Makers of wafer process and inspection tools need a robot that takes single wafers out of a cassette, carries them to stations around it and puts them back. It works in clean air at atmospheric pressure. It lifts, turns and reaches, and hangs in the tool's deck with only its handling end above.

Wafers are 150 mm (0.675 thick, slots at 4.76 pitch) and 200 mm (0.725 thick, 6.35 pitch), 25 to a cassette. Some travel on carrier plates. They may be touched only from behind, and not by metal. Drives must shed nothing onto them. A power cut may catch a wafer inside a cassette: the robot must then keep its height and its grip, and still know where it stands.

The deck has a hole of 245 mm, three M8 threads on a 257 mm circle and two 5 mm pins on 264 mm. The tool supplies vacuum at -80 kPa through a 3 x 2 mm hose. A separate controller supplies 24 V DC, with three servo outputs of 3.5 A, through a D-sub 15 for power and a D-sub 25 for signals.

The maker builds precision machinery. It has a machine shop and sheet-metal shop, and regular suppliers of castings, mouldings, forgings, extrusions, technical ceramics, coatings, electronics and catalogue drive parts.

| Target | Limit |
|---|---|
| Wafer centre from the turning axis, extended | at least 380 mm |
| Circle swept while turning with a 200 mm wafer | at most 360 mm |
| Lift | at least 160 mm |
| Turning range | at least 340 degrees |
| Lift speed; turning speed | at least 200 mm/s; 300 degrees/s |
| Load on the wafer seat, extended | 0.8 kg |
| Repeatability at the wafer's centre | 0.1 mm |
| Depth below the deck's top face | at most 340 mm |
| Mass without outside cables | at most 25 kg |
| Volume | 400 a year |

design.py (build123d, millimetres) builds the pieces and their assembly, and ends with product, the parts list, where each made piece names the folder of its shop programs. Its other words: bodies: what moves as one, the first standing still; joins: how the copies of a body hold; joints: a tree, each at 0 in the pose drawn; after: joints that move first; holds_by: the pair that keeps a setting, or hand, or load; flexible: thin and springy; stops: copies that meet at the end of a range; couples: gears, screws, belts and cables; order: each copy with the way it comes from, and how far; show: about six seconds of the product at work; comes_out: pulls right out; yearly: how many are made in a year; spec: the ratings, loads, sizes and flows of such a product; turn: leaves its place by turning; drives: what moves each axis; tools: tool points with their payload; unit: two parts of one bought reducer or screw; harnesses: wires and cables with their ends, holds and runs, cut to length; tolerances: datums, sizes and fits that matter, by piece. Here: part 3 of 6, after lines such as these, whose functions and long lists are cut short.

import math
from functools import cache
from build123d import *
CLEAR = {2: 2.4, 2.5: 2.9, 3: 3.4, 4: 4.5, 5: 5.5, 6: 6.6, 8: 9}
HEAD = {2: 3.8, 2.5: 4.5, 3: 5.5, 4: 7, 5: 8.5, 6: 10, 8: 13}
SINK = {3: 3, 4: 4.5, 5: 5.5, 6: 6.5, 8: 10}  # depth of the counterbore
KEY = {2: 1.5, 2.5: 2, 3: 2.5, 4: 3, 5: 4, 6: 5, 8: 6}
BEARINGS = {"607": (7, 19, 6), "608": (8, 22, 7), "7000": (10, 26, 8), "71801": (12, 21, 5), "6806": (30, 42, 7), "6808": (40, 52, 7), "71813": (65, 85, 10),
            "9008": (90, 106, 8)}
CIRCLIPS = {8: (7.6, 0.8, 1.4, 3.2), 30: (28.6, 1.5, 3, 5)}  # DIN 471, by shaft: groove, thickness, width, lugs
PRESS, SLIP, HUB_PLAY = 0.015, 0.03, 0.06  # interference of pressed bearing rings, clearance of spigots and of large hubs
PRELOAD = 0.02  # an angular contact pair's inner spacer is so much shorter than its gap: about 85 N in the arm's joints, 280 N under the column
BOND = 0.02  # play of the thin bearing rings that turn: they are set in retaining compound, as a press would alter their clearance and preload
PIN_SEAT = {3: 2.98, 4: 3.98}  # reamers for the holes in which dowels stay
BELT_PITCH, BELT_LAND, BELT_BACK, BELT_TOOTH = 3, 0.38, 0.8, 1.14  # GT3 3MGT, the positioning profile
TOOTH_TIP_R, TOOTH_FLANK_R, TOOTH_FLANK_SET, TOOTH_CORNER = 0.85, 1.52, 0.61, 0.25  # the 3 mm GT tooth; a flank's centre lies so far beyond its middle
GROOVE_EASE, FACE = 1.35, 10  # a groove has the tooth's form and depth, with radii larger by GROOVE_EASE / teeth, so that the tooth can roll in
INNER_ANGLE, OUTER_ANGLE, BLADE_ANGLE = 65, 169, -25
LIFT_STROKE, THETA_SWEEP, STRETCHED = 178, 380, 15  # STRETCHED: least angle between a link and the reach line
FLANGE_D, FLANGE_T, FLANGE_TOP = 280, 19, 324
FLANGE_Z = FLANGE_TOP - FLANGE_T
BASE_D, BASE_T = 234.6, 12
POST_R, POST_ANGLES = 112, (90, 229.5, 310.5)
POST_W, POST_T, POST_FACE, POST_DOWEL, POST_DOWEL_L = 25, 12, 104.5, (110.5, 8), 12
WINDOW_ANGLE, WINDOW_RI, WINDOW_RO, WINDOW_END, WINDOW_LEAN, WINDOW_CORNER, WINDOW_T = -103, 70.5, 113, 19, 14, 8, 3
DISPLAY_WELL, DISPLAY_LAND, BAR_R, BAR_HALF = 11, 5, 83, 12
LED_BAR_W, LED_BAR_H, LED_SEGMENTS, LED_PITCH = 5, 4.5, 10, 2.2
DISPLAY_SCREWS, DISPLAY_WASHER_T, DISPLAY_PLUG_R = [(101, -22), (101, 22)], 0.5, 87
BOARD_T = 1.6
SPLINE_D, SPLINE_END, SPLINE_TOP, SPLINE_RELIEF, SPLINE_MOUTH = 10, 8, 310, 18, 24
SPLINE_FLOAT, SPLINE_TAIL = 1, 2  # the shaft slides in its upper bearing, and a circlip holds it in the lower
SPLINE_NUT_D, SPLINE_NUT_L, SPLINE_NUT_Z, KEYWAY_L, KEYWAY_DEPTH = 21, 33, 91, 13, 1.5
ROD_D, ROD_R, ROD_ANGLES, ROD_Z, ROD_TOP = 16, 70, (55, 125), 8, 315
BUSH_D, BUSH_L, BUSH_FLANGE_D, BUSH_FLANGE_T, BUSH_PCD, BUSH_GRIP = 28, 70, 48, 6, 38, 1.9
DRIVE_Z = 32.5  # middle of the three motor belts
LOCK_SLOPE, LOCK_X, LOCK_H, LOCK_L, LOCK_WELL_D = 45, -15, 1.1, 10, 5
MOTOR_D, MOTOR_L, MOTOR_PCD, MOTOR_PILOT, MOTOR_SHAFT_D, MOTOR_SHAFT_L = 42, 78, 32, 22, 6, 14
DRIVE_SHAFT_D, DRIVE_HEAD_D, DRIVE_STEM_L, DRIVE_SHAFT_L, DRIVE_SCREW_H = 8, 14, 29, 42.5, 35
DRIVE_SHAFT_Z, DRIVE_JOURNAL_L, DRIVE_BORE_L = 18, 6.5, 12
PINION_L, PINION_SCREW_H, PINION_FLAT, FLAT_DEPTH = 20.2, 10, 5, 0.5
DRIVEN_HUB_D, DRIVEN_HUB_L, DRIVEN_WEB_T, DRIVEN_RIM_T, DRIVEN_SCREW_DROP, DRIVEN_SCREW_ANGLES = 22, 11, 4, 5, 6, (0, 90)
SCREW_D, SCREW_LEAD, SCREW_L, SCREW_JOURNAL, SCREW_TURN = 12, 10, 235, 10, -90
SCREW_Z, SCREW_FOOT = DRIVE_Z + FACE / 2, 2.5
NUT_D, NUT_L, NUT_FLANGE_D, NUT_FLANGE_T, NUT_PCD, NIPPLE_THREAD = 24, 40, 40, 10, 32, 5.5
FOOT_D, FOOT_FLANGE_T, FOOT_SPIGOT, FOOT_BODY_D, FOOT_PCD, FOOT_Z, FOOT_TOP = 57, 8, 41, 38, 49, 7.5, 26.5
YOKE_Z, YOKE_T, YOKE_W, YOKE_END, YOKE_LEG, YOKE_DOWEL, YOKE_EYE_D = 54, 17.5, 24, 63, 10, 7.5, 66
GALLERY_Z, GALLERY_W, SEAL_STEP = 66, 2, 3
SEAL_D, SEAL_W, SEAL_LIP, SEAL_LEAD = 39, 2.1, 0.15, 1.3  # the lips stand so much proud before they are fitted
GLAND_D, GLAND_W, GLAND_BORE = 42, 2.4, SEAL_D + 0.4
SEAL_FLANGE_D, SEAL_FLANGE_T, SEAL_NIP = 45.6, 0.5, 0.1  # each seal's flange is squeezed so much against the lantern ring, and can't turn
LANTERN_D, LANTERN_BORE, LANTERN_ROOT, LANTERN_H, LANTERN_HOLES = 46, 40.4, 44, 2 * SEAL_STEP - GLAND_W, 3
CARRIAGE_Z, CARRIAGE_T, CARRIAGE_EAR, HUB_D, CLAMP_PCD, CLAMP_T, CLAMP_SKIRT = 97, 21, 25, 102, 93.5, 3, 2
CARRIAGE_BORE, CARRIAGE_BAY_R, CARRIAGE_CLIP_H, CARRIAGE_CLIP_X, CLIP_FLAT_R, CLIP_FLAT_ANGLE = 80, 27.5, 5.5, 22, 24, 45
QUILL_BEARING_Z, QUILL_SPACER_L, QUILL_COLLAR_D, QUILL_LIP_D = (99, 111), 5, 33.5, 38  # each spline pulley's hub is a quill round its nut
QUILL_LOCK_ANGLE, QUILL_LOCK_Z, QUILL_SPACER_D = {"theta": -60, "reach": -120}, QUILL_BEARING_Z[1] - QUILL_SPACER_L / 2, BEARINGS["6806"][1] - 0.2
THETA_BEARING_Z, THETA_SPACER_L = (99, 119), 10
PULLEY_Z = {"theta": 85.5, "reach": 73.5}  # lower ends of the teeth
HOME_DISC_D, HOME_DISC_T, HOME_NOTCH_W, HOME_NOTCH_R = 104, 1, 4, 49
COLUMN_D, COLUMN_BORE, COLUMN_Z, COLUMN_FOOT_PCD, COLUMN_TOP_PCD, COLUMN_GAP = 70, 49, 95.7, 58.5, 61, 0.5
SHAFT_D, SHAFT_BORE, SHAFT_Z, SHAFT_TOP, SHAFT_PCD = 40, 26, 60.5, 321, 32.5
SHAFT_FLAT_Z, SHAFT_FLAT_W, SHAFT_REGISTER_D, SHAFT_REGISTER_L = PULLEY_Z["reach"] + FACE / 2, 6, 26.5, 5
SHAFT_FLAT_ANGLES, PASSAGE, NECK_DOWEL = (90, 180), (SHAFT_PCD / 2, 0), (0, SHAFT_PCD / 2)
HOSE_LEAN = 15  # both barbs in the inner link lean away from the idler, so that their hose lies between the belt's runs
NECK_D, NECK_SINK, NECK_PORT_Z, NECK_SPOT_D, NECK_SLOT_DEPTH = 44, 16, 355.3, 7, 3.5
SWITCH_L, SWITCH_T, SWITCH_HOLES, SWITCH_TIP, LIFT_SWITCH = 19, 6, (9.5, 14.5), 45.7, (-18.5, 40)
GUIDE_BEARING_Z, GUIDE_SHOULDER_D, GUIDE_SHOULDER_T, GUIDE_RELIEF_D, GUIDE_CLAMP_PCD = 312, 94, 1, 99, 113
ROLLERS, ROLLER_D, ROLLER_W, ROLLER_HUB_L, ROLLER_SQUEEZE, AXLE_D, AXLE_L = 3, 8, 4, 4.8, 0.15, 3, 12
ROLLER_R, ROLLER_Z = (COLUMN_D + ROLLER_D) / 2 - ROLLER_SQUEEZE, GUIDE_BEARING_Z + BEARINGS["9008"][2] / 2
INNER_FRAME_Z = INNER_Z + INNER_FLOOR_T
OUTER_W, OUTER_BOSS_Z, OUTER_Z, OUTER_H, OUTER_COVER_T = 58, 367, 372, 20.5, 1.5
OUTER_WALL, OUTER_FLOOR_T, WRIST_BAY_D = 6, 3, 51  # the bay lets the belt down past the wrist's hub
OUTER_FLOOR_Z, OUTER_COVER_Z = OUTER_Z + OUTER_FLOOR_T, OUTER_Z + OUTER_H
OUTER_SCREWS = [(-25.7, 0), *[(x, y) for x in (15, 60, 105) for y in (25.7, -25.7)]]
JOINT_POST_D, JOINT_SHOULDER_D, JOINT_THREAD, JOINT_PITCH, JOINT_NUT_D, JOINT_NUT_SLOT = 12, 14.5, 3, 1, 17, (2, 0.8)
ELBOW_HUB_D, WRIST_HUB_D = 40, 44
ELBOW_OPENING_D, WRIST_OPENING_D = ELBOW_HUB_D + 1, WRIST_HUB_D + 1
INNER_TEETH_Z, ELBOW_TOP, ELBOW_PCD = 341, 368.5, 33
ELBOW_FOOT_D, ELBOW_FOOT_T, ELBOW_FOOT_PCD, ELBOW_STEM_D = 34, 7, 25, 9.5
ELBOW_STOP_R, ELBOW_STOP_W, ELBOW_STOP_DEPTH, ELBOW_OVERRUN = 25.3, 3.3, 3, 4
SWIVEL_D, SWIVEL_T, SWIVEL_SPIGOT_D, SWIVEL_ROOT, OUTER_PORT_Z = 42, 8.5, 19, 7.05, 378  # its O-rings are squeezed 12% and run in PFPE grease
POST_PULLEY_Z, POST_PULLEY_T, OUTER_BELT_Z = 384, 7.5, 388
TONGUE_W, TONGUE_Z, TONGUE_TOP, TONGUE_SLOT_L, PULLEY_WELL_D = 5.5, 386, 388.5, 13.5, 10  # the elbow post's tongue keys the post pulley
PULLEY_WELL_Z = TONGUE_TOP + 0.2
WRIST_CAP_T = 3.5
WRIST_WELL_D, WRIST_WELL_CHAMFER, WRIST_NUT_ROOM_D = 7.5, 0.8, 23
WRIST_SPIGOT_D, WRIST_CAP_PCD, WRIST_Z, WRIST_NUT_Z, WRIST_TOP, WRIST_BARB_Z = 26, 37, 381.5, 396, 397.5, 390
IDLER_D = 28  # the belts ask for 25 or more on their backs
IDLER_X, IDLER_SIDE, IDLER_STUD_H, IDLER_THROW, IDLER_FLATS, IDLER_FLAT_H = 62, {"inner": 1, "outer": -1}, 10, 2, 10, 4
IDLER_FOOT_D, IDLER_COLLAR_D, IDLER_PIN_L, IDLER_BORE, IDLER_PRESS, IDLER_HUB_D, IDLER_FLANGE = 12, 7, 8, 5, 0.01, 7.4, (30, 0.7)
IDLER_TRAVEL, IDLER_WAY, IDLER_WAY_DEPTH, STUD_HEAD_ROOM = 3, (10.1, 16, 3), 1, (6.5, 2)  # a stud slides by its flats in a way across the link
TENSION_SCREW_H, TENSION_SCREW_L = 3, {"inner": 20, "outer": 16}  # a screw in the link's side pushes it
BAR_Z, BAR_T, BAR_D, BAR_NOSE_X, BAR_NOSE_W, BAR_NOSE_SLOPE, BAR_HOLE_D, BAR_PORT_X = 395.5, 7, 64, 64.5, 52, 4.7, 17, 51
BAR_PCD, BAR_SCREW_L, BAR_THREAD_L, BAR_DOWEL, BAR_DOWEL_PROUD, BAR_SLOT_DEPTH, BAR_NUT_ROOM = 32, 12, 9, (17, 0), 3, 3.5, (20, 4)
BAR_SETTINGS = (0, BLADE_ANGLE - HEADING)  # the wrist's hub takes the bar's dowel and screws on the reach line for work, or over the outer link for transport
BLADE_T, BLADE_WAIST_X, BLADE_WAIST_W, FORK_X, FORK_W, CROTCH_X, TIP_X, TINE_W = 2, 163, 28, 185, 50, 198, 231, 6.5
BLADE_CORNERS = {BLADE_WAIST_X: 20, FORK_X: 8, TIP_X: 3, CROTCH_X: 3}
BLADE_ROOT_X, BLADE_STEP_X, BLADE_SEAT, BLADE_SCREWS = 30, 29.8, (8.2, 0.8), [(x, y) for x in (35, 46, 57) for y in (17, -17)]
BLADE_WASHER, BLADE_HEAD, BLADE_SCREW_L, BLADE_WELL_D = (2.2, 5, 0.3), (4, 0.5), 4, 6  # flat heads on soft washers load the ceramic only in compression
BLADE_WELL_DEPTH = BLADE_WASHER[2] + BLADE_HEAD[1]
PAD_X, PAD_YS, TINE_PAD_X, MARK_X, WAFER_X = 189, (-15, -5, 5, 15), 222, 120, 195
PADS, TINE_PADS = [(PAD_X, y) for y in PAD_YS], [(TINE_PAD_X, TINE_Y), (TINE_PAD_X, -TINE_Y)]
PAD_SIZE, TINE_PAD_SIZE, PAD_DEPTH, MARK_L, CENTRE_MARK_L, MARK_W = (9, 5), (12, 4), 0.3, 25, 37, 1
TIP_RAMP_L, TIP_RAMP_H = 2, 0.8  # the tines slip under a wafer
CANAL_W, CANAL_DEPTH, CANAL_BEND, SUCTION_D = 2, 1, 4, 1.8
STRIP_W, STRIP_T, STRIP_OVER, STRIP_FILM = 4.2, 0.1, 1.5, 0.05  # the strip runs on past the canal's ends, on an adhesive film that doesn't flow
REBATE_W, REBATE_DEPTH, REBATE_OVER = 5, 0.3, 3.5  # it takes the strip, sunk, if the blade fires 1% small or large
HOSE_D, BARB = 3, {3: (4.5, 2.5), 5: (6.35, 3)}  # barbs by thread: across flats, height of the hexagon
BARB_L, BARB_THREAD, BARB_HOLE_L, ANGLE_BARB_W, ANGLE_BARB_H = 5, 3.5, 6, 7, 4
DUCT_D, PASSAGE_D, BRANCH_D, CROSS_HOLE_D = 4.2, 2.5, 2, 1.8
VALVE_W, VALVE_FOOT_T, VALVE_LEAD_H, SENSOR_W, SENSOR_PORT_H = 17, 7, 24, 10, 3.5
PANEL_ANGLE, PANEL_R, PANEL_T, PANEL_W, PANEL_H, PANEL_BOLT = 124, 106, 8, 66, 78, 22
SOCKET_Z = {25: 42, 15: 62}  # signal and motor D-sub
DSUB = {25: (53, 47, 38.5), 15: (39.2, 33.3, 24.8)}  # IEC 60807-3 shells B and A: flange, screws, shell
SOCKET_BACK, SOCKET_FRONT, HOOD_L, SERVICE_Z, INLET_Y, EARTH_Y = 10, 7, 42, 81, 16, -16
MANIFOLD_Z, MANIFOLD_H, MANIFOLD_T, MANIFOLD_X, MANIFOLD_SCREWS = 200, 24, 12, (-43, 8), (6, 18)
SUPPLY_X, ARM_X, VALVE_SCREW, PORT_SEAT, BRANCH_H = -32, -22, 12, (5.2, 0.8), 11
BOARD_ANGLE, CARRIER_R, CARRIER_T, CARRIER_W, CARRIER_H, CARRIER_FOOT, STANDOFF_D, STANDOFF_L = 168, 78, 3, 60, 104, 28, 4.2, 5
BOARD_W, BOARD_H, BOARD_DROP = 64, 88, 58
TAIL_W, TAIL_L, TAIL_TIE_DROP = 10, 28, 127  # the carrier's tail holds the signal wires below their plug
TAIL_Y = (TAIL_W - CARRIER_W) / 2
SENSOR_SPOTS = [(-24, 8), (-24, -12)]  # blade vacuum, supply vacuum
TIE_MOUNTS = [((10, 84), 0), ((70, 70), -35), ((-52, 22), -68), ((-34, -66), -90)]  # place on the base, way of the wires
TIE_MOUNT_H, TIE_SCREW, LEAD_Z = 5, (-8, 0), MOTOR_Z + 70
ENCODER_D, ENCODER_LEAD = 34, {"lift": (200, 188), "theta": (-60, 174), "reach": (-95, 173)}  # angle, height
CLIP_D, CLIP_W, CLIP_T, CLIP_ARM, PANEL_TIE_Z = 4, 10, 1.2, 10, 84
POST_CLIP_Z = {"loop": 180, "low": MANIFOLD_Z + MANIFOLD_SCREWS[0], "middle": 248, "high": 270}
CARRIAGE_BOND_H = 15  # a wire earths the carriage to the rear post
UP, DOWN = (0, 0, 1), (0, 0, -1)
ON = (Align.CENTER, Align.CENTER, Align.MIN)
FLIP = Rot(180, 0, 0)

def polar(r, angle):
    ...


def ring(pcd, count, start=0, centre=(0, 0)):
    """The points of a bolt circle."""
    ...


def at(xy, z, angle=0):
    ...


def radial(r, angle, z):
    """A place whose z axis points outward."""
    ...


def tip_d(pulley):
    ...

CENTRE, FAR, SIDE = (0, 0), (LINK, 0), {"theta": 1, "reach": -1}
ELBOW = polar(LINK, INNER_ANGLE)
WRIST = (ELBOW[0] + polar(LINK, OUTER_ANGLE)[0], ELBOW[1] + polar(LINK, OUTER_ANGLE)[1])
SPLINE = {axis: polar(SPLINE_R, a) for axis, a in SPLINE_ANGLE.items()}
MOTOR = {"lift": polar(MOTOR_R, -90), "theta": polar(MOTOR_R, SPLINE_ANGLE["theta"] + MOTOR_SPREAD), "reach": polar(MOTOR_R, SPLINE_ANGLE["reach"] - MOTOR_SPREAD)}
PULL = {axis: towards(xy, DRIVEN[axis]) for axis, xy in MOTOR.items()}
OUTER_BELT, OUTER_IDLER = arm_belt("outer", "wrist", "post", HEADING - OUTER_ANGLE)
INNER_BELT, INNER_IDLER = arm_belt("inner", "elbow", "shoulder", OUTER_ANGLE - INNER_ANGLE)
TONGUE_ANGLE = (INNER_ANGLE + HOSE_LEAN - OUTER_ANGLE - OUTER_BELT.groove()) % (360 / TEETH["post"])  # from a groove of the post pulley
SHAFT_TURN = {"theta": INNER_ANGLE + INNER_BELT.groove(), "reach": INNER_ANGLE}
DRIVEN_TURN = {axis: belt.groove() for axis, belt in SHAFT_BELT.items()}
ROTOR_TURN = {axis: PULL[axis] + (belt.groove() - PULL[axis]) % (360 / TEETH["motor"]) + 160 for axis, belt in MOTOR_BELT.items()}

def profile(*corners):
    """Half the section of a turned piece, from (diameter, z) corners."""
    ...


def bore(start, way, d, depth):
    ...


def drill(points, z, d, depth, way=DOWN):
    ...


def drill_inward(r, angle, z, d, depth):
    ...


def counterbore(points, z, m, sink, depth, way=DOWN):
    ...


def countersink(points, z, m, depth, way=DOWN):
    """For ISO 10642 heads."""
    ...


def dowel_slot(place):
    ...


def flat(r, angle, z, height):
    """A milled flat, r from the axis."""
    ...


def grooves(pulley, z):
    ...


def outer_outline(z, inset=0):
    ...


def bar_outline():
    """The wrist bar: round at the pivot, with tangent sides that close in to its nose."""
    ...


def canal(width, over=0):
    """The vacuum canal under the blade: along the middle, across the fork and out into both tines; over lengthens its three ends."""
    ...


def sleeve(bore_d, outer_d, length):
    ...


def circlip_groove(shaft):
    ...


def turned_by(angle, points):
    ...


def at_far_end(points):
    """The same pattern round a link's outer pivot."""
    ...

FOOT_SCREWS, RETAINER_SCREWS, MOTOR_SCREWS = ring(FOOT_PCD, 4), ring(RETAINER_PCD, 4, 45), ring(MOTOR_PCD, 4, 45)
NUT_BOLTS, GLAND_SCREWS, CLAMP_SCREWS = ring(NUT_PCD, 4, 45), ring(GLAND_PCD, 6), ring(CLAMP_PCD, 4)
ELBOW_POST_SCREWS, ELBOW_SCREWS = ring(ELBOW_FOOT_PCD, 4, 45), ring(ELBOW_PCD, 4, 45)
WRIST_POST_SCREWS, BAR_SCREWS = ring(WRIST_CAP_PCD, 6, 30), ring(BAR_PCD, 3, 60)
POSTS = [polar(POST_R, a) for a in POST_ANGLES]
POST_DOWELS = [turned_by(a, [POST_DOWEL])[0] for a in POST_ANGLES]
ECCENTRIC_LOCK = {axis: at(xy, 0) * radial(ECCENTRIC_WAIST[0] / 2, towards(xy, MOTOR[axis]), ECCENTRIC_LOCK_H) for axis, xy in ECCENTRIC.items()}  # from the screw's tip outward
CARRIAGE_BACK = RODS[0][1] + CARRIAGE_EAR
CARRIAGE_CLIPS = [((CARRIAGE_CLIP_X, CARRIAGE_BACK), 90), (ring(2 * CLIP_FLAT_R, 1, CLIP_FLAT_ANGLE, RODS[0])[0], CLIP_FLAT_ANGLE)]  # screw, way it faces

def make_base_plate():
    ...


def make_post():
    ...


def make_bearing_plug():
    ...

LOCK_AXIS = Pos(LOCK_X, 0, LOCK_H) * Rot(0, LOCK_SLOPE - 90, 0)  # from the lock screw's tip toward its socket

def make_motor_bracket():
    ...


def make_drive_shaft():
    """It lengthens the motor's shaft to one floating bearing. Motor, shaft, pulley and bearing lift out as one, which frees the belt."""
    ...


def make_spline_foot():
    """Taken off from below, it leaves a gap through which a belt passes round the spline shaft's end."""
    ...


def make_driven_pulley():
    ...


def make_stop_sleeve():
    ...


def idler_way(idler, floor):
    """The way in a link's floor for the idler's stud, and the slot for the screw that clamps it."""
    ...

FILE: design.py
def make_elbow_pulley():
    height, hub = ELBOW_TOP - INNER_TEETH_Z, ELBOW_HUB_D - SLIP
    seat, width = BEARINGS["71801"][1] + BOND, BEARINGS["71801"][2]
    with BuildPart() as pulley:
        revolve(profile((seat, 0), (tip_d("elbow"), 0), (tip_d("elbow"), FACE), (hub, FACE), (hub, height - 0.3), (hub - 0.6, height), (seat, height),
                        (seat, height - width), (seat - 2, height - width), (seat - 2, width), (seat, width)), Axis.Z)
        extrude(grooves("elbow", 0), FACE, mode=Mode.SUBTRACT)
        drill(ELBOW_SCREWS, height, 3, 10)
    return pulley.part


def joint_spacer(span):
    """Between the inner rings; it is shorter than the pulley's shoulder between the outer ones, so the nut preloads the pair."""
    return sleeve(JOINT_POST_D + 0.1, JOINT_SHOULDER_D, span - 2 * BEARINGS["71801"][2] - PRELOAD)


def make_elbow_spacer():
    return joint_spacer(ELBOW_TOP - INNER_TEETH_Z)


def make_wrist_spacer():
    return joint_spacer(WRIST_NUT_Z - WRIST_Z)


def make_preload_nut():  # it bears on the inner ring alone
    width, depth = JOINT_NUT_SLOT
    with BuildPart() as nut:
        revolve(profile((JOINT_POST_D, 0), (JOINT_SHOULDER_D, 0), (JOINT_NUT_D, 0.5), (JOINT_NUT_D, JOINT_THREAD), (JOINT_POST_D, JOINT_THREAD)), Axis.Z)
        with Locations((0, 0, JOINT_THREAD - depth)):
            Box(2 * JOINT_NUT_D, width, depth, align=ON, mode=Mode.SUBTRACT)
    return nut.part


def make_idler_stud():  # it is pushed and clamped from outside the closed link
    pin, seat, top = IDLER_BORE + IDLER_PRESS, IDLER_STUD_H, IDLER_STUD_H + IDLER_PIN_L
    with BuildPart() as stud:
        revolve(profile((0, 0), (IDLER_FOOT_D, 0), (IDLER_FOOT_D, seat - 1), (IDLER_COLLAR_D, seat - 1), (IDLER_COLLAR_D, seat), (pin, seat), (pin, top - 0.5),
                        (IDLER_BORE - 0.6, top), (0, top)), Axis.Z)
        drill([CENTRE], 0, 3, 7.5, UP)
        for angle in (90, 270):
            flat(IDLER_FLATS / 2, angle, IDLER_FLAT_H / 2, IDLER_FLAT_H)
    return stud.part


def make_outer_link():
    boss, swing = OUTER_Z - OUTER_BOSS_Z, 180 - 2 * STRETCHED + ELBOW_OVERRUN
    with BuildPart() as link:
        extrude(outer_outline(0), OUTER_H)
        with Locations((0, 0, -boss)):
            Cylinder(OUTER_W / 2 - 0.5, boss, align=ON)
        # the inside
        extrude(outer_outline(OUTER_FLOOR_T, OUTER_WALL), OUTER_H, mode=Mode.SUBTRACT)
        drill([FAR], OUTER_FLOOR_T, WRIST_BAY_D, OUTER_H, UP)
        drill([CENTRE], -boss, ELBOW_HUB_D, ELBOW_TOP - OUTER_BOSS_Z, UP)
        with BuildSketch(Plane.XY.offset(-boss)):  # its ends stop the arm just past its reach, before the wrist hose winds up
            with BuildLine(mode=Mode.PRIVATE):
                arc = CenterArc(CENTRE, ELBOW_STOP_R, -swing, 2 * swing)
            SlotArc(arc, ELBOW_STOP_W)
        extrude(amount=ELBOW_STOP_DEPTH, mode=Mode.SUBTRACT)
        drill([CENTRE], OUTER_FLOOR_T, SWIVEL_SPIGOT_D, OUTER_H)
        drill(ELBOW_SCREWS, OUTER_FLOOR_T, CLEAR[3], OUTER_H)
        drill([FAR], OUTER_FLOOR_T, WRIST_SPIGOT_D, OUTER_FLOOR_T)
        drill(at_far_end(WRIST_POST_SCREWS), OUTER_FLOOR_T, 2.5, OUTER_FLOOR_T)
        idler_way(OUTER_IDLER, OUTER_FLOOR_T)
        bore((*OUTER_IDLER, OUTER_FLOOR_T + TENSION_SCREW_H), (0, IDLER_SIDE["outer"], 0), 3, OUTER_W / 2)
        drill(OUTER_SCREWS, OUTER_H, 2, 6)
    return link.part


def make_outer_link_cover():
    with BuildPart() as cover:
        extrude(outer_outline(0), OUTER_COVER_T)
        drill([FAR], OUTER_COVER_T, WRIST_OPENING_D, OUTER_COVER_T)
        countersink(OUTER_SCREWS, OUTER_COVER_T, 2, OUTER_COVER_T)
    return cover.part


def make_elbow_swivel():  # takes the vacuum from the elbow post into the outer link
    seal, spigot, port, foot = ELBOW_STEM_D + 0.2, SWIVEL_SPIGOT_D - 0.05, OUTER_PORT_Z - OUTER_FLOOR_Z, -OUTER_FLOOR_T
    with BuildPart() as swivel:
        relief = [(seal, port + 2), (seal + 0.6, port + 1.2), (seal + 0.6, port - 1.2), (seal, port - 2)]  # keeps the port's edge off the passing O-ring
        revolve(profile((seal, foot + 1), (seal + 1, foot), (spigot - 1, foot), (spigot, foot + 0.5), (spigot, 0), (SWIVEL_D, 0), (SWIVEL_D, SWIVEL_T), (seal, SWIVEL_T),
                        *relief), Axis.Z)
        counterbore(ELBOW_SCREWS, SWIVEL_T, 3, SINK[3], SWIVEL_T)
        drill_inward(SWIVEL_D / 2, 0, port, BRANCH_D, SWIVEL_D / 2)
        drill_inward(SWIVEL_D / 2, 0, port, 3, BARB_HOLE_L)
        flat(SWIVEL_D / 2 - FLAT_DEPTH, 0, SWIVEL_T / 2, SWIVEL_T)
    return swivel.part


def make_post_pulley():
    with BuildPart() as pulley:
        with BuildSketch():
            Circle(tip_d("post") / 2)
            SlotOverall(TONGUE_SLOT_L, TONGUE_W, rotation=TONGUE_ANGLE, mode=Mode.SUBTRACT)
        extrude(amount=POST_PULLEY_T)
        extrude(grooves("post", 0), POST_PULLEY_T, mode=Mode.SUBTRACT)
        drill([CENTRE], 0, ELBOW_STEM_D, TONGUE_Z - POST_PULLEY_Z, UP)
        drill([CENTRE], PULLEY_WELL_Z - POST_PULLEY_Z, PULLEY_WELL_D, POST_PULLEY_T, UP)
    return pulley.part


def make_wrist_post():
    """Its foot is the round cap under the wrist."""
    seat, top, port, barb = (z - OUTER_Z for z in (WRIST_Z, WRIST_NUT_Z + JOINT_THREAD, OUTER_PORT_Z, WRIST_BARB_Z))
    spigot = WRIST_SPIGOT_D - SLIP
    with BuildPart() as post:
        revolve(profile((0, -WRIST_CAP_T), (OUTER_W - 2, -WRIST_CAP_T), (OUTER_W - 1, 0.5 - WRIST_CAP_T), (OUTER_W - 1, 0), (spigot, 0), (spigot, seat - 1),
                        (spigot - 1, seat - 0.5), (JOINT_SHOULDER_D, seat - 0.5), (JOINT_SHOULDER_D, seat), (JOINT_POST_D, seat), (JOINT_POST_D, top), (0, top)), Axis.Z)
        # screws and vacuum passage
        countersink(WRIST_POST_SCREWS, -WRIST_CAP_T, 2.5, WRIST_CAP_T, UP)
        drill([CENTRE], top, WRIST_WELL_D, top - barb)
        mouth = post.edges().filter_by(GeomType.CIRCLE).group_by(Axis.Z)[-1].sort_by(SortBy.RADIUS)[0]
        chamfer(mouth, WRIST_WELL_CHAMFER)  # the hose leaves over no sharp edge
        drill([CENTRE], barb, 3, 5)
        drill([CENTRE], barb, PASSAGE_D, barb - port + 2)
        drill_inward(WRIST_SPIGOT_D / 2, 180, port, BRANCH_D, WRIST_SPIGOT_D / 2)
        drill_inward(WRIST_SPIGOT_D / 2, 180, port, 3, BARB_HOLE_L)
        flat(WRIST_SPIGOT_D / 2 - FLAT_DEPTH, 180, port + 1, 8)
    return post.part


def make_wrist_pulley():
    height, nut, hub = WRIST_TOP - WRIST_Z, WRIST_NUT_Z - WRIST_Z, WRIST_HUB_D - SLIP
    seat, width = BEARINGS["71801"][1] + BOND, BEARINGS["71801"][2]
    with BuildPart() as pulley:
        revolve(profile((seat, 0), (tip_d("wrist"), 0), (tip_d("wrist"), FACE), (hub, FACE), (hub, height - 0.3), (hub - 0.6, height), (WRIST_NUT_ROOM_D, height),
                        (WRIST_NUT_ROOM_D, nut), (seat, nut), (seat, nut - width), (seat - 2, nut - width), (seat - 2, width), (seat, width)), Axis.Z)
        extrude(grooves("wrist", 0), FACE, mode=Mode.SUBTRACT)
        for angle in BAR_SETTINGS:
            drill(turned_by(angle, BAR_SCREWS), height, 3, BAR_THREAD_L)
            extrude(dowel_slot(Rot(0, 0, angle) * at(BAR_DOWEL, height)), -BAR_SLOT_DEPTH, mode=Mode.SUBTRACT)
    return pulley.part


def make_wrist_bar():
    """Three screws draw it onto the face of the wrist's hub, which centres it; a dowel sets its heading."""
    with BuildPart() as bar:
        extrude(bar_outline(), BAR_T)
        chamfer(bar.edges().group_by(Axis.Z)[-1].sort_by(Axis.X)[-1], BAR_NOSE_SLOPE)
        drill([CENTRE], BAR_T, BAR_HOLE_D, BAR_T)
        drill([(BAR_PORT_X, 0)], BAR_T, 5, BAR_T)
        countersink(BAR_SCREWS, BAR_T, 3, BAR_T)
        drill([BAR_DOWEL], BAR_T, PIN_SEAT[3], BAR_T)
        # the underside
        with Locations((BLADE_STEP_X, 0)):
            Box(BAR_NOSE_X, BAR_D, BLADE_T, align=(Align.MIN, Align.CENTER, Align.MIN), mode=Mode.SUBTRACT)
        drill([CENTRE], 0, WRIST_HUB_D, WRIST_TOP - BAR_Z, UP)
        drill([CENTRE], 0, *BAR_NUT_ROOM, UP)
        drill([(BAR_PORT_X, 0)], BLADE_T, *BLADE_SEAT, UP)  # seat of an O-ring 6 x 1
        drill(BLADE_SCREWS, BLADE_T, 2, 4.3, UP)
    return bar.part


def make_blade():
    """For 150 and 200 mm wafers, in black static-dissipative alumina: 2 mm thick, it has 2.1 and 3.6 of air in cassettes of 4.76 and 6.35 pitch.

    The full payload bends it by 1.2 at the tips, and by 0.5 where it runs 1.5 over the outer link."""
    side = [(BAR_NOSE_X, BAR_NOSE_W / 2), (BLADE_WAIST_X, BLADE_WAIST_W / 2), (FORK_X, FORK_W / 2), (TIP_X, FORK_W / 2),
            (TIP_X, FORK_W / 2 - TINE_W), (CROTCH_X, FORK_W / 2 - TINE_W)]
    with BuildPart() as blade:
        with BuildSketch() as plan:
            add(bar_outline())
            with Locations((BLADE_ROOT_X, 0)):
                Rectangle(2 * BAR_D, 2 * BAR_D, align=(Align.MAX, Align.CENTER), mode=Mode.SUBTRACT)
            Polygon(*[(x, -y) for x, y in side], *side[::-1], align=None)
            for x, r in BLADE_CORNERS.items():
                fillet([v for v in plan.vertices() if abs(v.X - x) < 0.01], r)
        extrude(amount=BLADE_T)
        with BuildSketch(Plane.XY.offset(BLADE_T)):  # suction pockets, 247 mm2 in all
            with Locations(*PADS):
                SlotOverall(*PAD_SIZE)
            with Locations(*TINE_PADS):
                SlotOverall(*TINE_PAD_SIZE)
            for x, length in ((MARK_X, MARK_L), (WAFER_X, CENTRE_MARK_L)):  # teaching marks: the edge and the middle of a 150 mm wafer
                SlotCenterPoint((x, 0), (x, length / 2), MARK_W)
        extrude(amount=-PAD_DEPTH, mode=Mode.SUBTRACT)
        with BuildSketch(Plane.XZ):
            Polygon((TIP_X - TIP_RAMP_L, BLADE_T), (TIP_X, BLADE_T - TIP_RAMP_H), (TIP_X, BLADE_T), align=None)
        extrude(amount=FORK_W, both=True, mode=Mode.SUBTRACT)
        extrude(canal(REBATE_W, REBATE_OVER), REBATE_DEPTH, mode=Mode.SUBTRACT)
        extrude(canal(CANAL_W), CANAL_DEPTH, mode=Mode.SUBTRACT)
        drill([(BAR_PORT_X, 0), *PADS, *TINE_PADS], BLADE_T, SUCTION_D, BLADE_T)
        drill(BLADE_SCREWS, 0, CLEAR[2], BLADE_T, UP)
        drill(BLADE_SCREWS, 0, BLADE_WELL_D, BLADE_WELL_DEPTH, UP)
    return blade.part


def make_canal_strip():
    with BuildPart() as strip:
        extrude(canal(STRIP_W, STRIP_OVER), STRIP_T)
    return strip.part


# ================================================================ bought parts
def hexagon(z, flats):
    with BuildSketch(Plane.XY.offset(z)) as face:
        RegularPolygon(flats / 2, 6, major_radius=False)
    return face.sketch


def shank(m, length):
    return (0, -length), (0.76 * m, -length), (m, 0.12 * m - length)


@cache
def cap_screw(m, length):
    with BuildPart() as screw:
        revolve(profile(*shank(m, length), (m, 0), (HEAD[m], 0), (HEAD[m], 0.9 * m), (HEAD[m] - 0.2 * m, m), (0, m)), Axis.Z)
        extrude(hexagon(m, KEY[m]), -0.55 * m, mode=Mode.SUBTRACT)
    return screw.part


@cache
def flat_screw(m, length):
    with BuildPart() as screw:
        revolve(profile(*shank(m, length), (m, -0.62 * m), (2.24 * m, 0), (0, 0)), Axis.Z)
        extrude(hexagon(0, 0.65 * m), -0.44 * m, mode=Mode.SUBTRACT)
    return screw.part


@cache
def button_screw(m, length):
    with BuildPart() as screw:
        revolve(profile(*shank(m, length), (m, 0), (1.9 * m, 0), (1.9 * m, 0.55 * m), (0, 0.55 * m)), Axis.Z)
        fillet(screw.edges().sort_by(Axis.Z)[-1], 0.47 * m)
        extrude(hexagon(0.55 * m, 0.65 * m), -0.33 * m, mode=Mode.SUBTRACT)
    return screw.part


@cache
def low_screw(m, length, head_d, head_h):
    with BuildPart() as screw:
        revolve(profile(*shank(m, length), (m, 0), (head_d, 0), (head_d, head_h), (0, head_h)), Axis.Z)
        extrude(hexagon(head_h, 0.65 * m), -0.45 * m, mode=Mode.SUBTRACT)
    return screw.part


@cache
def set_screw(m, length):
    with BuildPart() as screw:
        revolve(profile(*shank(m, length), (m, 0), (0, 0)), Axis.Z)
        extrude(hexagon(0, m / 2), -min(0.39 * length, m), mode=Mode.SUBTRACT)
    return screw.part


@cache
def dowel(d, length):
    with BuildPart() as pin:
        Cylinder(d / 2, length, align=ON)
        chamfer(pin.edges().filter_by(GeomType.CIRCLE), d / 10)
    return pin.part


@cache
def o_ring(bore_d, cord):
    with BuildPart() as seal:
        Torus((bore_d + cord) / 2, cord / 2)
    return seal.part


def make_shaft_seal():
    """A PTFE jacket, open toward the outside air, with a flange at its heel; the spring inside it spreads its lips."""
    inner, outer, lip = SEAL_D - 2 * SEAL_LIP, GLAND_D + 2 * SEAL_LIP, SEAL_W - 0.4
    with BuildPart() as seal:
        revolve(profile((SEAL_D + 0.1, 0), (SEAL_FLANGE_D, 0), (SEAL_FLANGE_D, SEAL_FLANGE_T), (GLAND_D - 0.1, SEAL_FLANGE_T), (outer, lip), (GLAND_D - 0.1, SEAL_W),
                        (outer - 1.2, SEAL_W), (outer - 1.4, 0.8), (inner + 1.4, 0.8), (inner + 1.2, SEAL_W), (SEAL_D + 0.1, SEAL_W), (inner, lip)), Axis.Z)
    return seal.part


def lock_nut(m, flats, height):
    with BuildPart() as nut:
        extrude(hexagon(0, flats), height)
        revolve(profile((m, 0), (0.95 * flats, 0), (1.2 * flats, 0.9), (1.2 * flats, height - 0.9), (0.95 * flats, height), (m, height)), Axis.Z, mode=Mode.INTERSECT)
    return nut.part

@cache
def inner_ring(size):
    d, outside, width = BEARINGS[size]
    return sleeve(d, d + 0.32 * (outside - d), width)


@cache
def outer_ring(size):
    d, outside, width = BEARINGS[size]
    with BuildPart() as race:
        add(sleeve(d + 0.37 * (outside - d), outside, width))
        chamfer(race.edges().filter_by(GeomType.CIRCLE).sort_by(SortBy.RADIUS)[-2:], 0.3)
    return race.part


def toothed_belt(path, width):
    step, root, tip, half = path.length / path.teeth, -BELT_LAND, -BELT_LAND - BELT_TOOTH, math.sqrt(BELT_TOOTH * (2 * TOOTH_TIP_R - BELT_TOOTH))
    teeth = [[path.spot(path.first + k * step + s, out) for s, out in ((-half, root), (0, tip), (half, root))] for k in range(path.teeth)]
    bends = [[path.spot(leg[0] + part * leg[5], BELT_BACK) for part in (0, 0.5, 1)] for leg in path.legs]

    def loop(arcs):
        return Wire([edge for arc, following in zip(arcs, arcs[1:] + arcs[:1]) for edge in (Edge.make_three_point_arc(*arc), Edge.make_line(arc[-1], following[0]))])

    with BuildPart() as belt:
        extrude(Face(loop(bends), [loop(teeth)]), width, dir=UP)
    return belt.part


def make_motor_pulley():
    with BuildPart() as pulley:  # teeth from z = -FACE / 2, hub above
        add(sleeve(DRIVE_SHAFT_D, tip_d("motor"), FACE).moved(Pos(0, 0, -FACE / 2)))
        extrude(grooves("motor", -FACE / 2), FACE, mode=Mode.SUBTRACT)
        revolve(profile((DRIVE_SHAFT_D, -6.2), (22, -6.2), (22, -FACE / 2), (DRIVE_SHAFT_D, -FACE / 2)), Axis.Z)
        revolve(profile((DRIVE_SHAFT_D, FACE / 2), (22, FACE / 2), (22, 6.2), (15, 6.2), (15, PINION_L - 6.2), (DRIVE_SHAFT_D, PINION_L - 6.2)), Axis.Z)
        drill_inward(8, 0, PINION_SCREW_H, 4, 5)
    return pulley.part


def make_idler_wheel(width):
    hub, (flange, t), top = IDLER_HUB_D + 0.1, IDLER_FLANGE, width + 2
    with BuildPart() as wheel:
        revolve(profile((hub, 0), (flange, 0), (flange, t), (IDLER_D, t), (IDLER_D, top - t), (flange, top - t), (flange, top), (hub, top)), Axis.Z)
    return wheel.part


def make_roller_wheel():
    with BuildPart() as wheel:
        Cylinder(ROLLER_D / 2, ROLLER_W)
        fillet(wheel.edges().filter_by(GeomType.CIRCLE), 0.4)
        Hole(2.25)
    return wheel.part


def make_motor_case():
    """Motor, then tachometer or brake, then encoder."""
    with BuildPart() as case:
        revolve(profile((MOTOR_SHAFT_D + 0.1, -2), (MOTOR_PILOT - SLIP, -2), (MOTOR_PILOT - SLIP, 0), (MOTOR_D, 0), (MOTOR_D, MOTOR_L), (38, MOTOR_L), (38, MOTOR_L + 30),
                        (ENCODER_D, MOTOR_L + 30), (ENCODER_D, MOTOR_L + 53), (ENCODER_D - 2, MOTOR_L + 54), (0, MOTOR_L + 54), (0, 70), (MOTOR_SHAFT_D + 0.1, 70)), Axis.Z)
        drill(MOTOR_SCREWS, 0, 3, 6, UP)
    return case.part


def make_motor_shaft():
    with BuildPart() as shaft:
        revolve(profile(*shank(MOTOR_SHAFT_D, MOTOR_SHAFT_L), (MOTOR_SHAFT_D, 69.9), (0, 69.9)), Axis.Z)
        flat(MOTOR_SHAFT_D / 2 - FLAT_DEPTH, 0, 5 - MOTOR_SHAFT_L, 10)
    return shaft.part


def make_ball_screw():
    with BuildPart() as screw:
        revolve(profile((0, SCREW_FOOT - SCREW_Z), (SCREW_JOURNAL, SCREW_FOOT - SCREW_Z), (SCREW_JOURNAL, 0), (SCREW_D, 0), (SCREW_D, SCREW_L - 1),
                        (SCREW_D - 2, SCREW_L), (0, SCREW_L)), Axis.Z)
        flat(SCREW_JOURNAL / 2 - FLAT_DEPTH, 0, -FACE / 2, 6)
        drill([CENTRE], SCREW_L, 5, 10)
    return screw.part


def make_ball_nut():
    with BuildPart() as nut:
        revolve(profile((SCREW_D + 0.4, -NUT_FLANGE_T), (NUT_FLANGE_D, -NUT_FLANGE_T), (NUT_FLANGE_D, 0), (NUT_D, 0), (NUT_D, NUT_L - NUT_FLANGE_T),
                        (SCREW_D + 0.4, NUT_L - NUT_FLANGE_T)), Axis.Z)
        Box(NUT_FLANGE_D, 30, 2 * NUT_L, mode=Mode.INTERSECT)
        drill(NUT_BOLTS, 0, CLEAR[4], NUT_FLANGE_T)
        for d, depth in ((9, FLAT_DEPTH), (6, 8), (2, NUT_FLANGE_D / 2)):  # grease port
            drill_inward(NUT_FLANGE_D / 2, 0, -NUT_FLANGE_T / 2, d, depth)
    return nut.part


def make_grease_nipple():
    """DIN 71412 A; the gun reaches it over the motors when the carriage is up."""
    with BuildPart() as nipple:
        extrude(hexagon(0, 7), 3)
        revolve(profile((0, -NIPPLE_THREAD), (6, -NIPPLE_THREAD), (6, 3), (4.5, 5), (6.5, 7), (6.5, 7.5), (4, 10), (0, 10)), Axis.Z)
        drill([CENTRE], -NIPPLE_THREAD, 2, 14, UP)
    return nipple.part


def make_spline_shaft():
    length, journal = SPLINE_TOP - BASE_T, BEARINGS["608"][2]
    top = length + journal + SPLINE_FLOAT
    with BuildPart() as shaft:
        revolve(profile((0, -journal - SPLINE_TAIL), (SPLINE_END, -journal - SPLINE_TAIL), (SPLINE_END, 0), (SPLINE_D, 0), (SPLINE_D, length),
                        (SPLINE_END, length), (SPLINE_END, top - 1), (SPLINE_END - 1.2, top), (0, top)), Axis.Z)
        add(circlip_groove(SPLINE_END).moved(Pos(0, 0, -journal) * FLIP), mode=Mode.SUBTRACT)
        drill(ring(SPLINE_D + 0.8, 4, 45), length, 2.4, length - 35)  # ball tracks
        for angle in DRIVEN_SCREW_ANGLES:
            flat(SPLINE_D / 2 - FLAT_DEPTH, angle, DRIVE_Z - FACE / 2 - DRIVEN_SCREW_DROP - BASE_T, 6)
    return shaft.part


@cache
def circlip(shaft):
    groove, thickness, width, lug = CIRCLIPS[shaft]
    eye = (groove + lug) / 2
    with BuildPart() as clip:
        with BuildSketch():
            Circle(groove / 2 + width)
            with Locations(*[(eye - 0.6, side * 0.6 * lug) for side in (1, -1)]):
                Circle(lug / 2)
                Circle(lug / 5, mode=Mode.SUBTRACT)
            Circle(groove / 2, mode=Mode.SUBTRACT)
            Rectangle(groove, lug / 3, align=(Align.MIN, Align.CENTER), mode=Mode.SUBTRACT)
        extrude(amount=thickness)
    return clip.part


def make_spline_nut():
    with BuildPart() as nut:
        add(sleeve(SPLINE_D + 0.06, SPLINE_NUT_D, SPLINE_NUT_L))
        with Locations(*ring(SPLINE_D + 0.8, 4, 45)):  # rows of balls
            Cylinder(1.18, SPLINE_NUT_L, align=ON)
        with BuildSketch(Plane(radial(SPLINE_NUT_D / 2, 0, SPLINE_NUT_L / 2))):
            SlotOverall(KEYWAY_L, 3)
        extrude(amount=-KEYWAY_DEPTH, mode=Mode.SUBTRACT)
    return nut.part


def make_guide_rod():
    with BuildPart() as rod:
        Cylinder(ROD_D / 2, ROD_TOP - ROD_Z, align=ON)
        chamfer(rod.edges().filter_by(GeomType.CIRCLE), 0.5)
        drill([CENTRE], 0, 6, 16, UP)
    return rod.part


def make_ball_bush():
    with BuildPart() as bush:
        revolve(profile((ROD_D + 0.04, BUSH_FLANGE_T - BUSH_L), (BUSH_D, BUSH_FLANGE_T - BUSH_L), (BUSH_D, 0), (BUSH_FLANGE_D, 0),
                        (BUSH_FLANGE_D, BUSH_FLANGE_T), (ROD_D + 0.04, BUSH_FLANGE_T)), Axis.Z)
        counterbore(ring(BUSH_PCD, 4), BUSH_FLANGE_T, 4, BUSH_FLANGE_T - BUSH_GRIP, BUSH_FLANGE_T)
    return bush.part


def make_home_switch():
    with BuildPart() as switch:
        Box(SWITCH_L, 10, SWITCH_T, align=(Align.MIN, Align.CENTER, Align.MIN))
        Box(11, 3, 12, mode=Mode.SUBTRACT)
        drill([(x, 0) for x in SWITCH_HOLES], SWITCH_T, 2.2, SWITCH_T)
    return switch.part


def make_valve():
    ports = [(s * (ARM_X - SUPPLY_X) / 2, 0) for s in (1, -1)]
    with BuildPart() as valve:
        Box(31, MANIFOLD_T, VALVE_FOOT_T, align=ON)
        Box(VALVE_W, MANIFOLD_T, 34, align=ON)
        drill(ports, 0, 1.6, 5, UP)
        bore((*ports[0], 4), (-1, 0, 0), 1.5, ARM_X - SUPPLY_X)  # open without current
        drill([(VALVE_SCREW, 0), (-VALVE_SCREW, 0)], VALVE_FOOT_T, CLEAR[3], VALVE_FOOT_T)
    return valve.part


@cache
def barb(m):
    flats, height = BARB[m]
    with BuildPart() as fitting:
        extrude(hexagon(0, flats), height)
        revolve(profile((0, -BARB_THREAD), (m, -BARB_THREAD), (m, 0), (2, 0), (2, height + 2.5), (2.6, height + 2.5), (1.8, height + BARB_L), (0, height + BARB_L)), Axis.Z)
        drill([CENTRE], height + BARB_L, 1.3, 12)
    return fitting.part


def make_elbow_barb():
    with BuildPart() as fitting:
        Box(ANGLE_BARB_W, ANGLE_BARB_W, ANGLE_BARB_W, align=ON)
        add(Solid.make_cylinder(2.5, BARB_THREAD, Plane.XY.offset(-BARB_THREAD)))
        add(Solid.make_cylinder(1.1, ANGLE_BARB_W / 2 + BARB_L, Plane(origin=(0, 0, ANGLE_BARB_H), z_dir=(1, 0, 0))))
        bore((0, 0, 5), DOWN, 2, 9)
        bore((0, 0, ANGLE_BARB_H), (1, 0, 0), 1.3, 9)
    return fitting.part


def make_tie_mount():
    with BuildPart() as mount:
        with Locations((TIE_SCREW[0] / 2, 0)):
            Box(17, 9, TIE_MOUNT_H, align=ON)
        with Locations((0, 0, 2)):
            Box(3, 9, 1.5, align=ON, mode=Mode.SUBTRACT)
        countersink([TIE_SCREW], TIE_MOUNT_H, 3, TIE_MOUNT_H)
    return mount.part


def make_cable_clip():
    """A P-clip: its screw stands on the origin, and the cable runs along y."""
    eye = CLIP_D / 2 + CLIP_T
    with BuildPart() as clip:
        with BuildSketch(Plane.XZ):
            with Locations((CLIP_ARM, 0)):
                Rectangle(CLIP_ARM + CLIP_W / 2, 2 * CLIP_T, align=(Align.MAX, Align.MIN))
            with Locations((CLIP_ARM, eye)):
                Circle(eye)
                Circle(CLIP_D / 2, mode=Mode.SUBTRACT)
        extrude(amount=CLIP_W / 2, both=True)
        fillet(clip.edges().filter_by(Axis.Z).group_by(Axis.X)[0], 4)
        drill([CENTRE], 0, 4.4, 2 * CLIP_T, UP)
    return clip.part


def make_led_bar():
    with BuildPart() as bar:
        Box(LED_BAR_W, LED_SEGMENTS * LED_PITCH, LED_BAR_H, align=ON)
    return bar.part


def make_vacuum_sensor():
    with BuildPart() as sensor:
        Box(SENSOR_W, SENSOR_W, 6, align=ON)
        add(Solid.make_cylinder(1.1, SENSOR_W / 2 + BARB_L, Plane(origin=(0, 0, SENSOR_PORT_H), z_dir=(-1, 0, 0))))
    return sensor.part


def dsub_socket(pins):
    flange, screws, body = DSUB[pins]
    with BuildPart() as socket:
        Box(flange, 12.5, 1, align=ON)
        with BuildSketch(Plane.XY.offset(-SOCKET_BACK)):
            RectangleRounded(body, 8, 2.5)
        extrude(amount=SOCKET_BACK + SOCKET_FRONT)
        drill([(screws / 2, 0), (-screws / 2, 0)], 1, 3.1, 1)
    return socket.part


def make_jack_post():
    with BuildPart() as post:
        extrude(hexagon(0, 4.7), 6)
        revolve(profile(*shank(3, 6), (3, 0), (0, 0)), Axis.Z)
        drill([CENTRE], 6, 3, 5)
    return post.part


def dsub_plug(pins):
    """Its flange lies on z = 0, on the jack posts."""
    flange, screws, body = DSUB[pins]
    with BuildPart() as plug:
        with BuildSketch(Plane.XZ):
            side = [(flange / 2, 0), (flange / 2, 6), (screws / 2 - 3.5, 6), (screws / 2 - 3.5, 20), (8, HOOD_L - 6), (8, HOOD_L)]
            Polygon(*side, *[(-x, y) for x, y in side[::-1]], align=None)
        extrude(amount=7.5, both=True)
        with BuildSketch():
            RectangleRounded(body + 1.2, 9.2, 3.1)
            RectangleRounded(body + 0.1, 8.1, 2.5, mode=Mode.SUBTRACT)
        extrude(amount=-5.5)
        drill([(screws / 2, 0), (-screws / 2, 0)], 6, 3.2, 6)
    return plug.part


# ================================================================ places
AXES, SHAFTS = list(MOTOR), list(SPLINE)
INNER, OUTER, HAND = Rot(0, 0, INNER_ANGLE), at(ELBOW, 0, OUTER_ANGLE), at(WRIST, 0, BLADE_ANGLE)
WINDOW, PANEL = Rot(0, 0, WINDOW_ANGLE), at(polar(PANEL_R, PANEL_ANGLE), 0, PANEL_ANGLE)
CARRIER = at(polar(CARRIER_R, BOARD_ANGLE), FLANGE_Z, BOARD_ANGLE)
OUTWARD = Plane.YZ.location
BOARD = CARRIER * Pos(CARRIER_T + STANDOFF_L, 0, -BOARD_DROP) * OUTWARD
SENSORS = [BOARD * at(xy, BOARD_T) for xy in SENSOR_SPOTS]
SOCKET = {pins: PANEL * Pos(0, 0, z) * OUTWARD for pins, z in SOCKET_Z.items()}
JACKS = [SOCKET[pins] * Pos(s * DSUB[pins][1] / 2, 0, 1) for pins in SOCKET for s in (1, -1)]
MANIFOLD = Pos(0, POST_FACE - MANIFOLD_T / 2, MANIFOLD_Z)
VALVE = MANIFOLD * Pos((SUPPLY_X + ARM_X) / 2, 0, MANIFOLD_H)
BRACKET = {axis: at(MOTOR[axis], BASE_T, PULL[axis]) for axis in AXES}
ROTOR = {axis: at(MOTOR[axis], 0, ROTOR_TURN[axis]) for axis in AXES}
SPINDLE = {axis: at(SPLINE[axis], 0, DRIVEN_TURN[axis]) for axis in SHAFTS}
COLUMN = Rot(0, 0, SHAFT_TURN["theta"])
NECK, ELBOW_POST = INNER * Rot(0, 0, -HOSE_LEAN), INNER * at(FAR, 0, HOSE_LEAN)
STUDS = {"inner": INNER * at(INNER_IDLER, INNER_FRAME_Z - IDLER_WAY_DEPTH, 90 * IDLER_SIDE["inner"]),  # x points to the tension screw
         "outer": OUTER * at(OUTER_IDLER, OUTER_FLOOR_Z - IDLER_WAY_DEPTH, 90 * IDLER_SIDE["outer"])}
SHAFT_SEALS = [Pos(0, 0, GALLERY_Z) * side * Pos(0, 0, LANTERN_H / 2) for side in (Pos(), FLIP)]
SWITCHES = [Pos(*LIFT_SWITCH, YOKE_Z) * FLIP,
            *[Plane((s * YOKE_W / 2, SWITCH_TIP, PULLEY_Z[axis] - HOME_DISC_T / 2), (0, 1, 0), (s, 0, 0)).location for axis, s in (("theta", 1), ("reach", -1))]]
DISPLAY_Z = FLANGE_TOP - DISPLAY_WELL + DISPLAY_WASHER_T
TIES = [*[at(xy, BASE_T, angle) for xy, angle in TIE_MOUNTS], PANEL * Plane((-PANEL_T / 2, PANEL_W / 2, PANEL_TIE_Z), UP, (0, 1, 0)).location,
        CARRIER * Plane((CARRIER_T, TAIL_Y, -TAIL_TIE_DROP), DOWN, (1, 0, 0)).location]
AXLES = [COLUMN * Rot(0, 0, k * 360 / ROLLERS) * Pos(ROLLER_R, 0, ROLLER_Z) * Rot(-90, 0, 0) for k in range(ROLLERS)]
CLIPS = [*[Plane((*xy, CARRIAGE_Z + CARRIAGE_CLIP_H), (*polar(1, angle + side), 0), (*polar(1, angle), 0)).location for (xy, angle), side in zip(CARRIAGE_CLIPS, (90, -90))],
         *[Plane((*polar(POST_FACE, POST_ANGLES[post]), POST_CLIP_Z[level]), (1, 0, 0) if level == "loop" else UP, (*polar(-1, POST_ANGLES[post]), 0)).location
           for post, level in ((0, "loop"), (0, "high"), (1, "low"), (1, "middle"), (1, "high"), (2, "low"))]]
SEATS = {"Foot bearing": ("7000", [Pos(0, 0, z) for z in (FOOT_Z, FOOT_Z + BEARINGS["7000"][2])]),
         "Drive bearing": ("607", [at(MOTOR[axis], DRIVE_SHAFT_Z + DRIVE_JOURNAL_L - BEARINGS["607"][2]) for axis in AXES]),
         "Spline bearing": ("608", [at(SPLINE[axis], z) for z in (BASE_T - BEARINGS["608"][2], SPLINE_TOP + SPLINE_FLOAT) for axis in SHAFTS]),
         "Quill bearing": ("6806", [at(SPLINE[axis], z) for z in QUILL_BEARING_Z for axis in SHAFTS]),
         "Guide bearing": ("9008", [Pos(0, 0, GUIDE_BEARING_Z)]),
         "Theta bearing": ("71813", [Pos(0, 0, z) for z in THETA_BEARING_Z]),
         "Reach bearing": ("6808", [Pos(0, 0, z) for z in (COLUMN_Z, SHAFT_TOP - BEARINGS["6808"][2])]),
         "Arm bearing": ("71801", [at(xy, z) for xy, seat, nut in ((ELBOW, INNER_TEETH_Z, ELBOW_TOP), (WRIST, WRIST_Z, WRIST_NUT_Z))
                                  for z in (seat, nut - BEARINGS["71801"][2])])}
ARM_BARBS = [NECK * radial(NECK_D / 2 - FLAT_DEPTH, 0, NECK_PORT_Z), ELBOW_POST * radial(ELBOW_FOOT_D / 2 - FLAT_DEPTH, 180, INNER_FRAME_Z + ELBOW_FOOT_T / 2),
             OUTER * radial(SWIVEL_D / 2 - FLAT_DEPTH, 0, OUTER_PORT_Z), OUTER * Pos(*FAR) * radial(WRIST_SPIGOT_D / 2 - FLAT_DEPTH, 180, OUTER_PORT_Z), at(WRIST, WRIST_BARB_Z)]
LINE_BARBS = [HAND * Pos(BAR_PORT_X, 0, BAR_Z + BAR_T), PANEL * Pos(0, INLET_Y, SERVICE_Z) * OUTWARD, *[MANIFOLD * Pos(x, 0) * FLIP for x in (SUPPLY_X, ARM_X)]]
ELBOW_BARBS = [PANEL * Plane((-PANEL_T, INLET_Y, SERVICE_Z), (0, -1, 0), (-1, 0, 0)).location,
               MANIFOLD * Plane((ARM_X, MANIFOLD_T / 2, BRANCH_H), UP, (0, 1, 0)).location,
               Plane((0, YOKE_END, GALLERY_Z), DOWN, (0, 1, 0)).location,
               MANIFOLD * Plane((MANIFOLD_X[0], 0, BRANCH_H), UP, (-1, 0, 0)).location]
NIPPLE = radial(NUT_FLANGE_D / 2 - FLAT_DEPTH, 0, YOKE_Z - NUT_FLANGE_T / 2)
EARTH = PANEL * Pos(0, EARTH_Y, SERVICE_Z) * OUTWARD
EARTHS = [EARTH, radial(CARRIAGE_BACK, 90, CARRIAGE_Z + CARRIAGE_BOND_H), radial(-POST_FACE, -90, POST_CLIP_Z["middle"])]  # panel, carriage, rear post
SET_SCREWS = {"Tension lock screw": [BRACKET[axis] * LOCK_AXIS * Pos(0, 0, LOCK_L) for axis in AXES],
              "Coupling set screw": [ROTOR[axis] * radial(MOTOR_SHAFT_D / 2 + 3.5, 0, DRIVE_SHAFT_Z + DRIVE_SCREW_H) for axis in AXES],
              "Motor pulley set screw": [ROTOR[axis] * radial(DRIVE_SHAFT_D / 2 + 3.5, 0, DRIVE_Z + PINION_SCREW_H) for axis in AXES],
              "Pulley set screw": [radial(SCREW_JOURNAL / 2 + 5.5, SCREW_TURN, DRIVE_Z),
                                   *[SPINDLE[axis] * radial(SPLINE_D / 2 + 5.5, a, DRIVE_Z - FACE / 2 - DRIVEN_SCREW_DROP) for axis in SHAFTS for a in DRIVEN_SCREW_ANGLES],
                                   *[INNER * radial(SHAFT_D / 2 + 5.5, a, SHAFT_FLAT_Z) for a in SHAFT_FLAT_ANGLES]],
              "Eccentric lock screw": [Pos(0, 0, CARRIAGE_Z) * ECCENTRIC_LOCK[axis] * Pos(0, 0, 6) for axis in SHAFTS],
              "Quill lock screw": [at(SPLINE[axis], 0) * radial(QUILL_SPACER_D / 2 + 4, QUILL_LOCK_ANGLE[axis], QUILL_LOCK_Z) for axis in SHAFTS],
              **{f"{link.capitalize()} tension screw": [STUDS[link] * radial(IDLER_FOOT_D / 2 + length, 0, IDLER_WAY_DEPTH + TENSION_SCREW_H)]
                 for link, length in TENSION_SCREW_L.items()}}

if __name__ == "__main__":
    post, plug, bracket, drive_shaft, motor_pulley = make_post(), make_bearing_plug(), make_motor_bracket(), make_drive_shaft(), make_motor_pulley()
    motor_case, motor_shaft, driven_pulley, stop_sleeve = make_motor_case(), make_motor_shaft(), make_driven_pulley(), make_stop_sleeve()
    spline_shaft, spline_nut, roller, rod, bush = make_spline_shaft(), make_spline_nut(), make_roller_wheel(), make_guide_rod(), make_ball_bush()
    switch, stud, elbow_barb, led_bar, jack_post = make_home_switch(), make_idler_stud(), make_elbow_barb(), make_led_bar(), make_jack_post()
    tie_mount, cable_clip, spline_foot, preload_nut = make_tie_mount(), make_cable_clip(), make_spline_foot(), make_preload_nut()
    assembly = Compound(children=[
        Pos(0, 0, 0) * make_base_plate(),  # Base plate-1
        *[at(polar(POST_FACE + POST_T / 2, a), BASE_T, a) * post for a in POST_ANGLES],  # Post
        *[at(xy, BASE_T - POST_DOWEL_L / 2) * dowel(4, POST_DOWEL_L) for xy in POST_DOWELS],  # Post dowel
        *[at(xy, SINK[5]) * FLIP * cap_screw(5, 16) for xy in POSTS],  # Post screw
